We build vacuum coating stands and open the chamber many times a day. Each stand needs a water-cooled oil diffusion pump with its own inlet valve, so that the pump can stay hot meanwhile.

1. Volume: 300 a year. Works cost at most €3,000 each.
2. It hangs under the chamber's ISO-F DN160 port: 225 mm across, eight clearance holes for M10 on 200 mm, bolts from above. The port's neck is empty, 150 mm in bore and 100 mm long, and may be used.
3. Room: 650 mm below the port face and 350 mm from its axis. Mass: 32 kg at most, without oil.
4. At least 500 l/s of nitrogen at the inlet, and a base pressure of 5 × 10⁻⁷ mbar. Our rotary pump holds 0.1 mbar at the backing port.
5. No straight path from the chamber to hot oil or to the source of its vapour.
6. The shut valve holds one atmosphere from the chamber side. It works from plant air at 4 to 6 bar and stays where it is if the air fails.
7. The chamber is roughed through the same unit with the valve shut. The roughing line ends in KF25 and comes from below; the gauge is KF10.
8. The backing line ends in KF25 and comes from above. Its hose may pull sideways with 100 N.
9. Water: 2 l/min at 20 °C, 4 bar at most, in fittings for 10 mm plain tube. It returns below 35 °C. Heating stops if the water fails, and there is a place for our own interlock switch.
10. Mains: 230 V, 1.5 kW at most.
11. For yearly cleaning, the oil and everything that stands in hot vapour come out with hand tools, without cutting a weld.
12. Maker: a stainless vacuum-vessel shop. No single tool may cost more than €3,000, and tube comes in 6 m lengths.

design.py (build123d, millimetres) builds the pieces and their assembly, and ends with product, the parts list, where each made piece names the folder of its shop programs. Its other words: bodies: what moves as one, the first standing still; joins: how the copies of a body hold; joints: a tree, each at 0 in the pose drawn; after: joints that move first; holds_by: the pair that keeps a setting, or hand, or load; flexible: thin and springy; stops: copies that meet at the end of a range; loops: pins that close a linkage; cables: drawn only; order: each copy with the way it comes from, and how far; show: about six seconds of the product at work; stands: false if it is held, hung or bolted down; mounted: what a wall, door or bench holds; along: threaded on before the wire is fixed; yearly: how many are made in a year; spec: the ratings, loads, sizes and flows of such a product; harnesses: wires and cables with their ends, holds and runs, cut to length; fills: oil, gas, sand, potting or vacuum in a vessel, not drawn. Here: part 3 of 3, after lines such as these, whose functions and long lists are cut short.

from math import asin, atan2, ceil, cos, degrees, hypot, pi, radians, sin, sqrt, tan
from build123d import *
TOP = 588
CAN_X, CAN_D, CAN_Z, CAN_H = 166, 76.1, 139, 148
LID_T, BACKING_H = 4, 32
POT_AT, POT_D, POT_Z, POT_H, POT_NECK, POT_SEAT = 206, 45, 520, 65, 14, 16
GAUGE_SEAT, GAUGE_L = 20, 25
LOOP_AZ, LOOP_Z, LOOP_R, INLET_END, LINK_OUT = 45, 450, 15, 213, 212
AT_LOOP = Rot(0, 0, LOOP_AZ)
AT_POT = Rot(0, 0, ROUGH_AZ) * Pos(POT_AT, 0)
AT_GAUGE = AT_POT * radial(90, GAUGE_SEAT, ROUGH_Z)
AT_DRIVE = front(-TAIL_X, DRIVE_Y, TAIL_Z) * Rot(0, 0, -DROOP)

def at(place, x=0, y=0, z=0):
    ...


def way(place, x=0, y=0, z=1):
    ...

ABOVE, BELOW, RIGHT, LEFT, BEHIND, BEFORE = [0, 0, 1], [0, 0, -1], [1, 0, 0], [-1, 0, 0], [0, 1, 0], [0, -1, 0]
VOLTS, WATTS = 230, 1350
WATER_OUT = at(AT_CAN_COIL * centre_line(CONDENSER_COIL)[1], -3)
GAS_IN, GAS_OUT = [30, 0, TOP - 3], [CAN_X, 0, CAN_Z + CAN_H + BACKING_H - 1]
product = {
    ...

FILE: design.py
    "spec": {
        "mates": [["Inlet flange-1", "ISO-F160 flange", [0, 0, TOP], ABOVE],
                  ["Condenser lid-1", "KF25 flange", [CAN_X, 0, CAN_Z + CAN_H + BACKING_H], ABOVE],
                  ["Roughing pot-1", "KF25 flange", at(AT_POT, z=POT_Z), BELOW],
                  ["Gauge port-1", "KF10 flange", at(AT_GAUGE, z=GAUGE_L), way(AT_GAUGE)]],
        "vacuum": ["Inlet flange-1", "Shoulder-1", "Cone-1", "Boiler tube-1", "Boiler-1", "Drain tube-1", "Standpipe-1", "Arm collar-1",
                   "Backing arm-1", "Condenser can-1", "Condenser floor-1", "Condenser lid-1", "Roughing tube-1", "Roughing pot-1", "Gauge port-1"],
        "mbar": 1e-7, "volts": VOLTS, "watts": WATTS, "grams": 27700, "hot": {"Heater-1": 350},
        # 1 bar lies only across the shut valve; it is opened after roughing
        "flows": [{"of": "water", "bar": 4, "in": at(AT_LOOP, INLET_END - 3, LOOP_R, LOOP_Z), "out": WATER_OUT, "bore": 6},
                  {"of": "vacuum", "bar": 1, "in": GAS_IN, "out": GAS_OUT, "open": {"valve": 90}, "shut": {"valve": 0}, "bore": 12}],
        "work": [{"drive": "stroke", "by": "fluid", "out": "valve", "travel": 90, "newtons": 12000, "rated": 1178}],
        "loads": [{"on": "Valve plate-1", "newtons": 1800, "way": BELOW}, {"in": "Body coil-1", "bar": 4},
                  {"on": "Tail pin-1", "newtons": 1178, "way": LEFT, "at": at(AT_DRIVE)}, {"on": "Terminal box-1", "newtons": 100, "way": BELOW}],
    },
    "stands": False,
    "mounted": ["Inlet flange-1"],
}
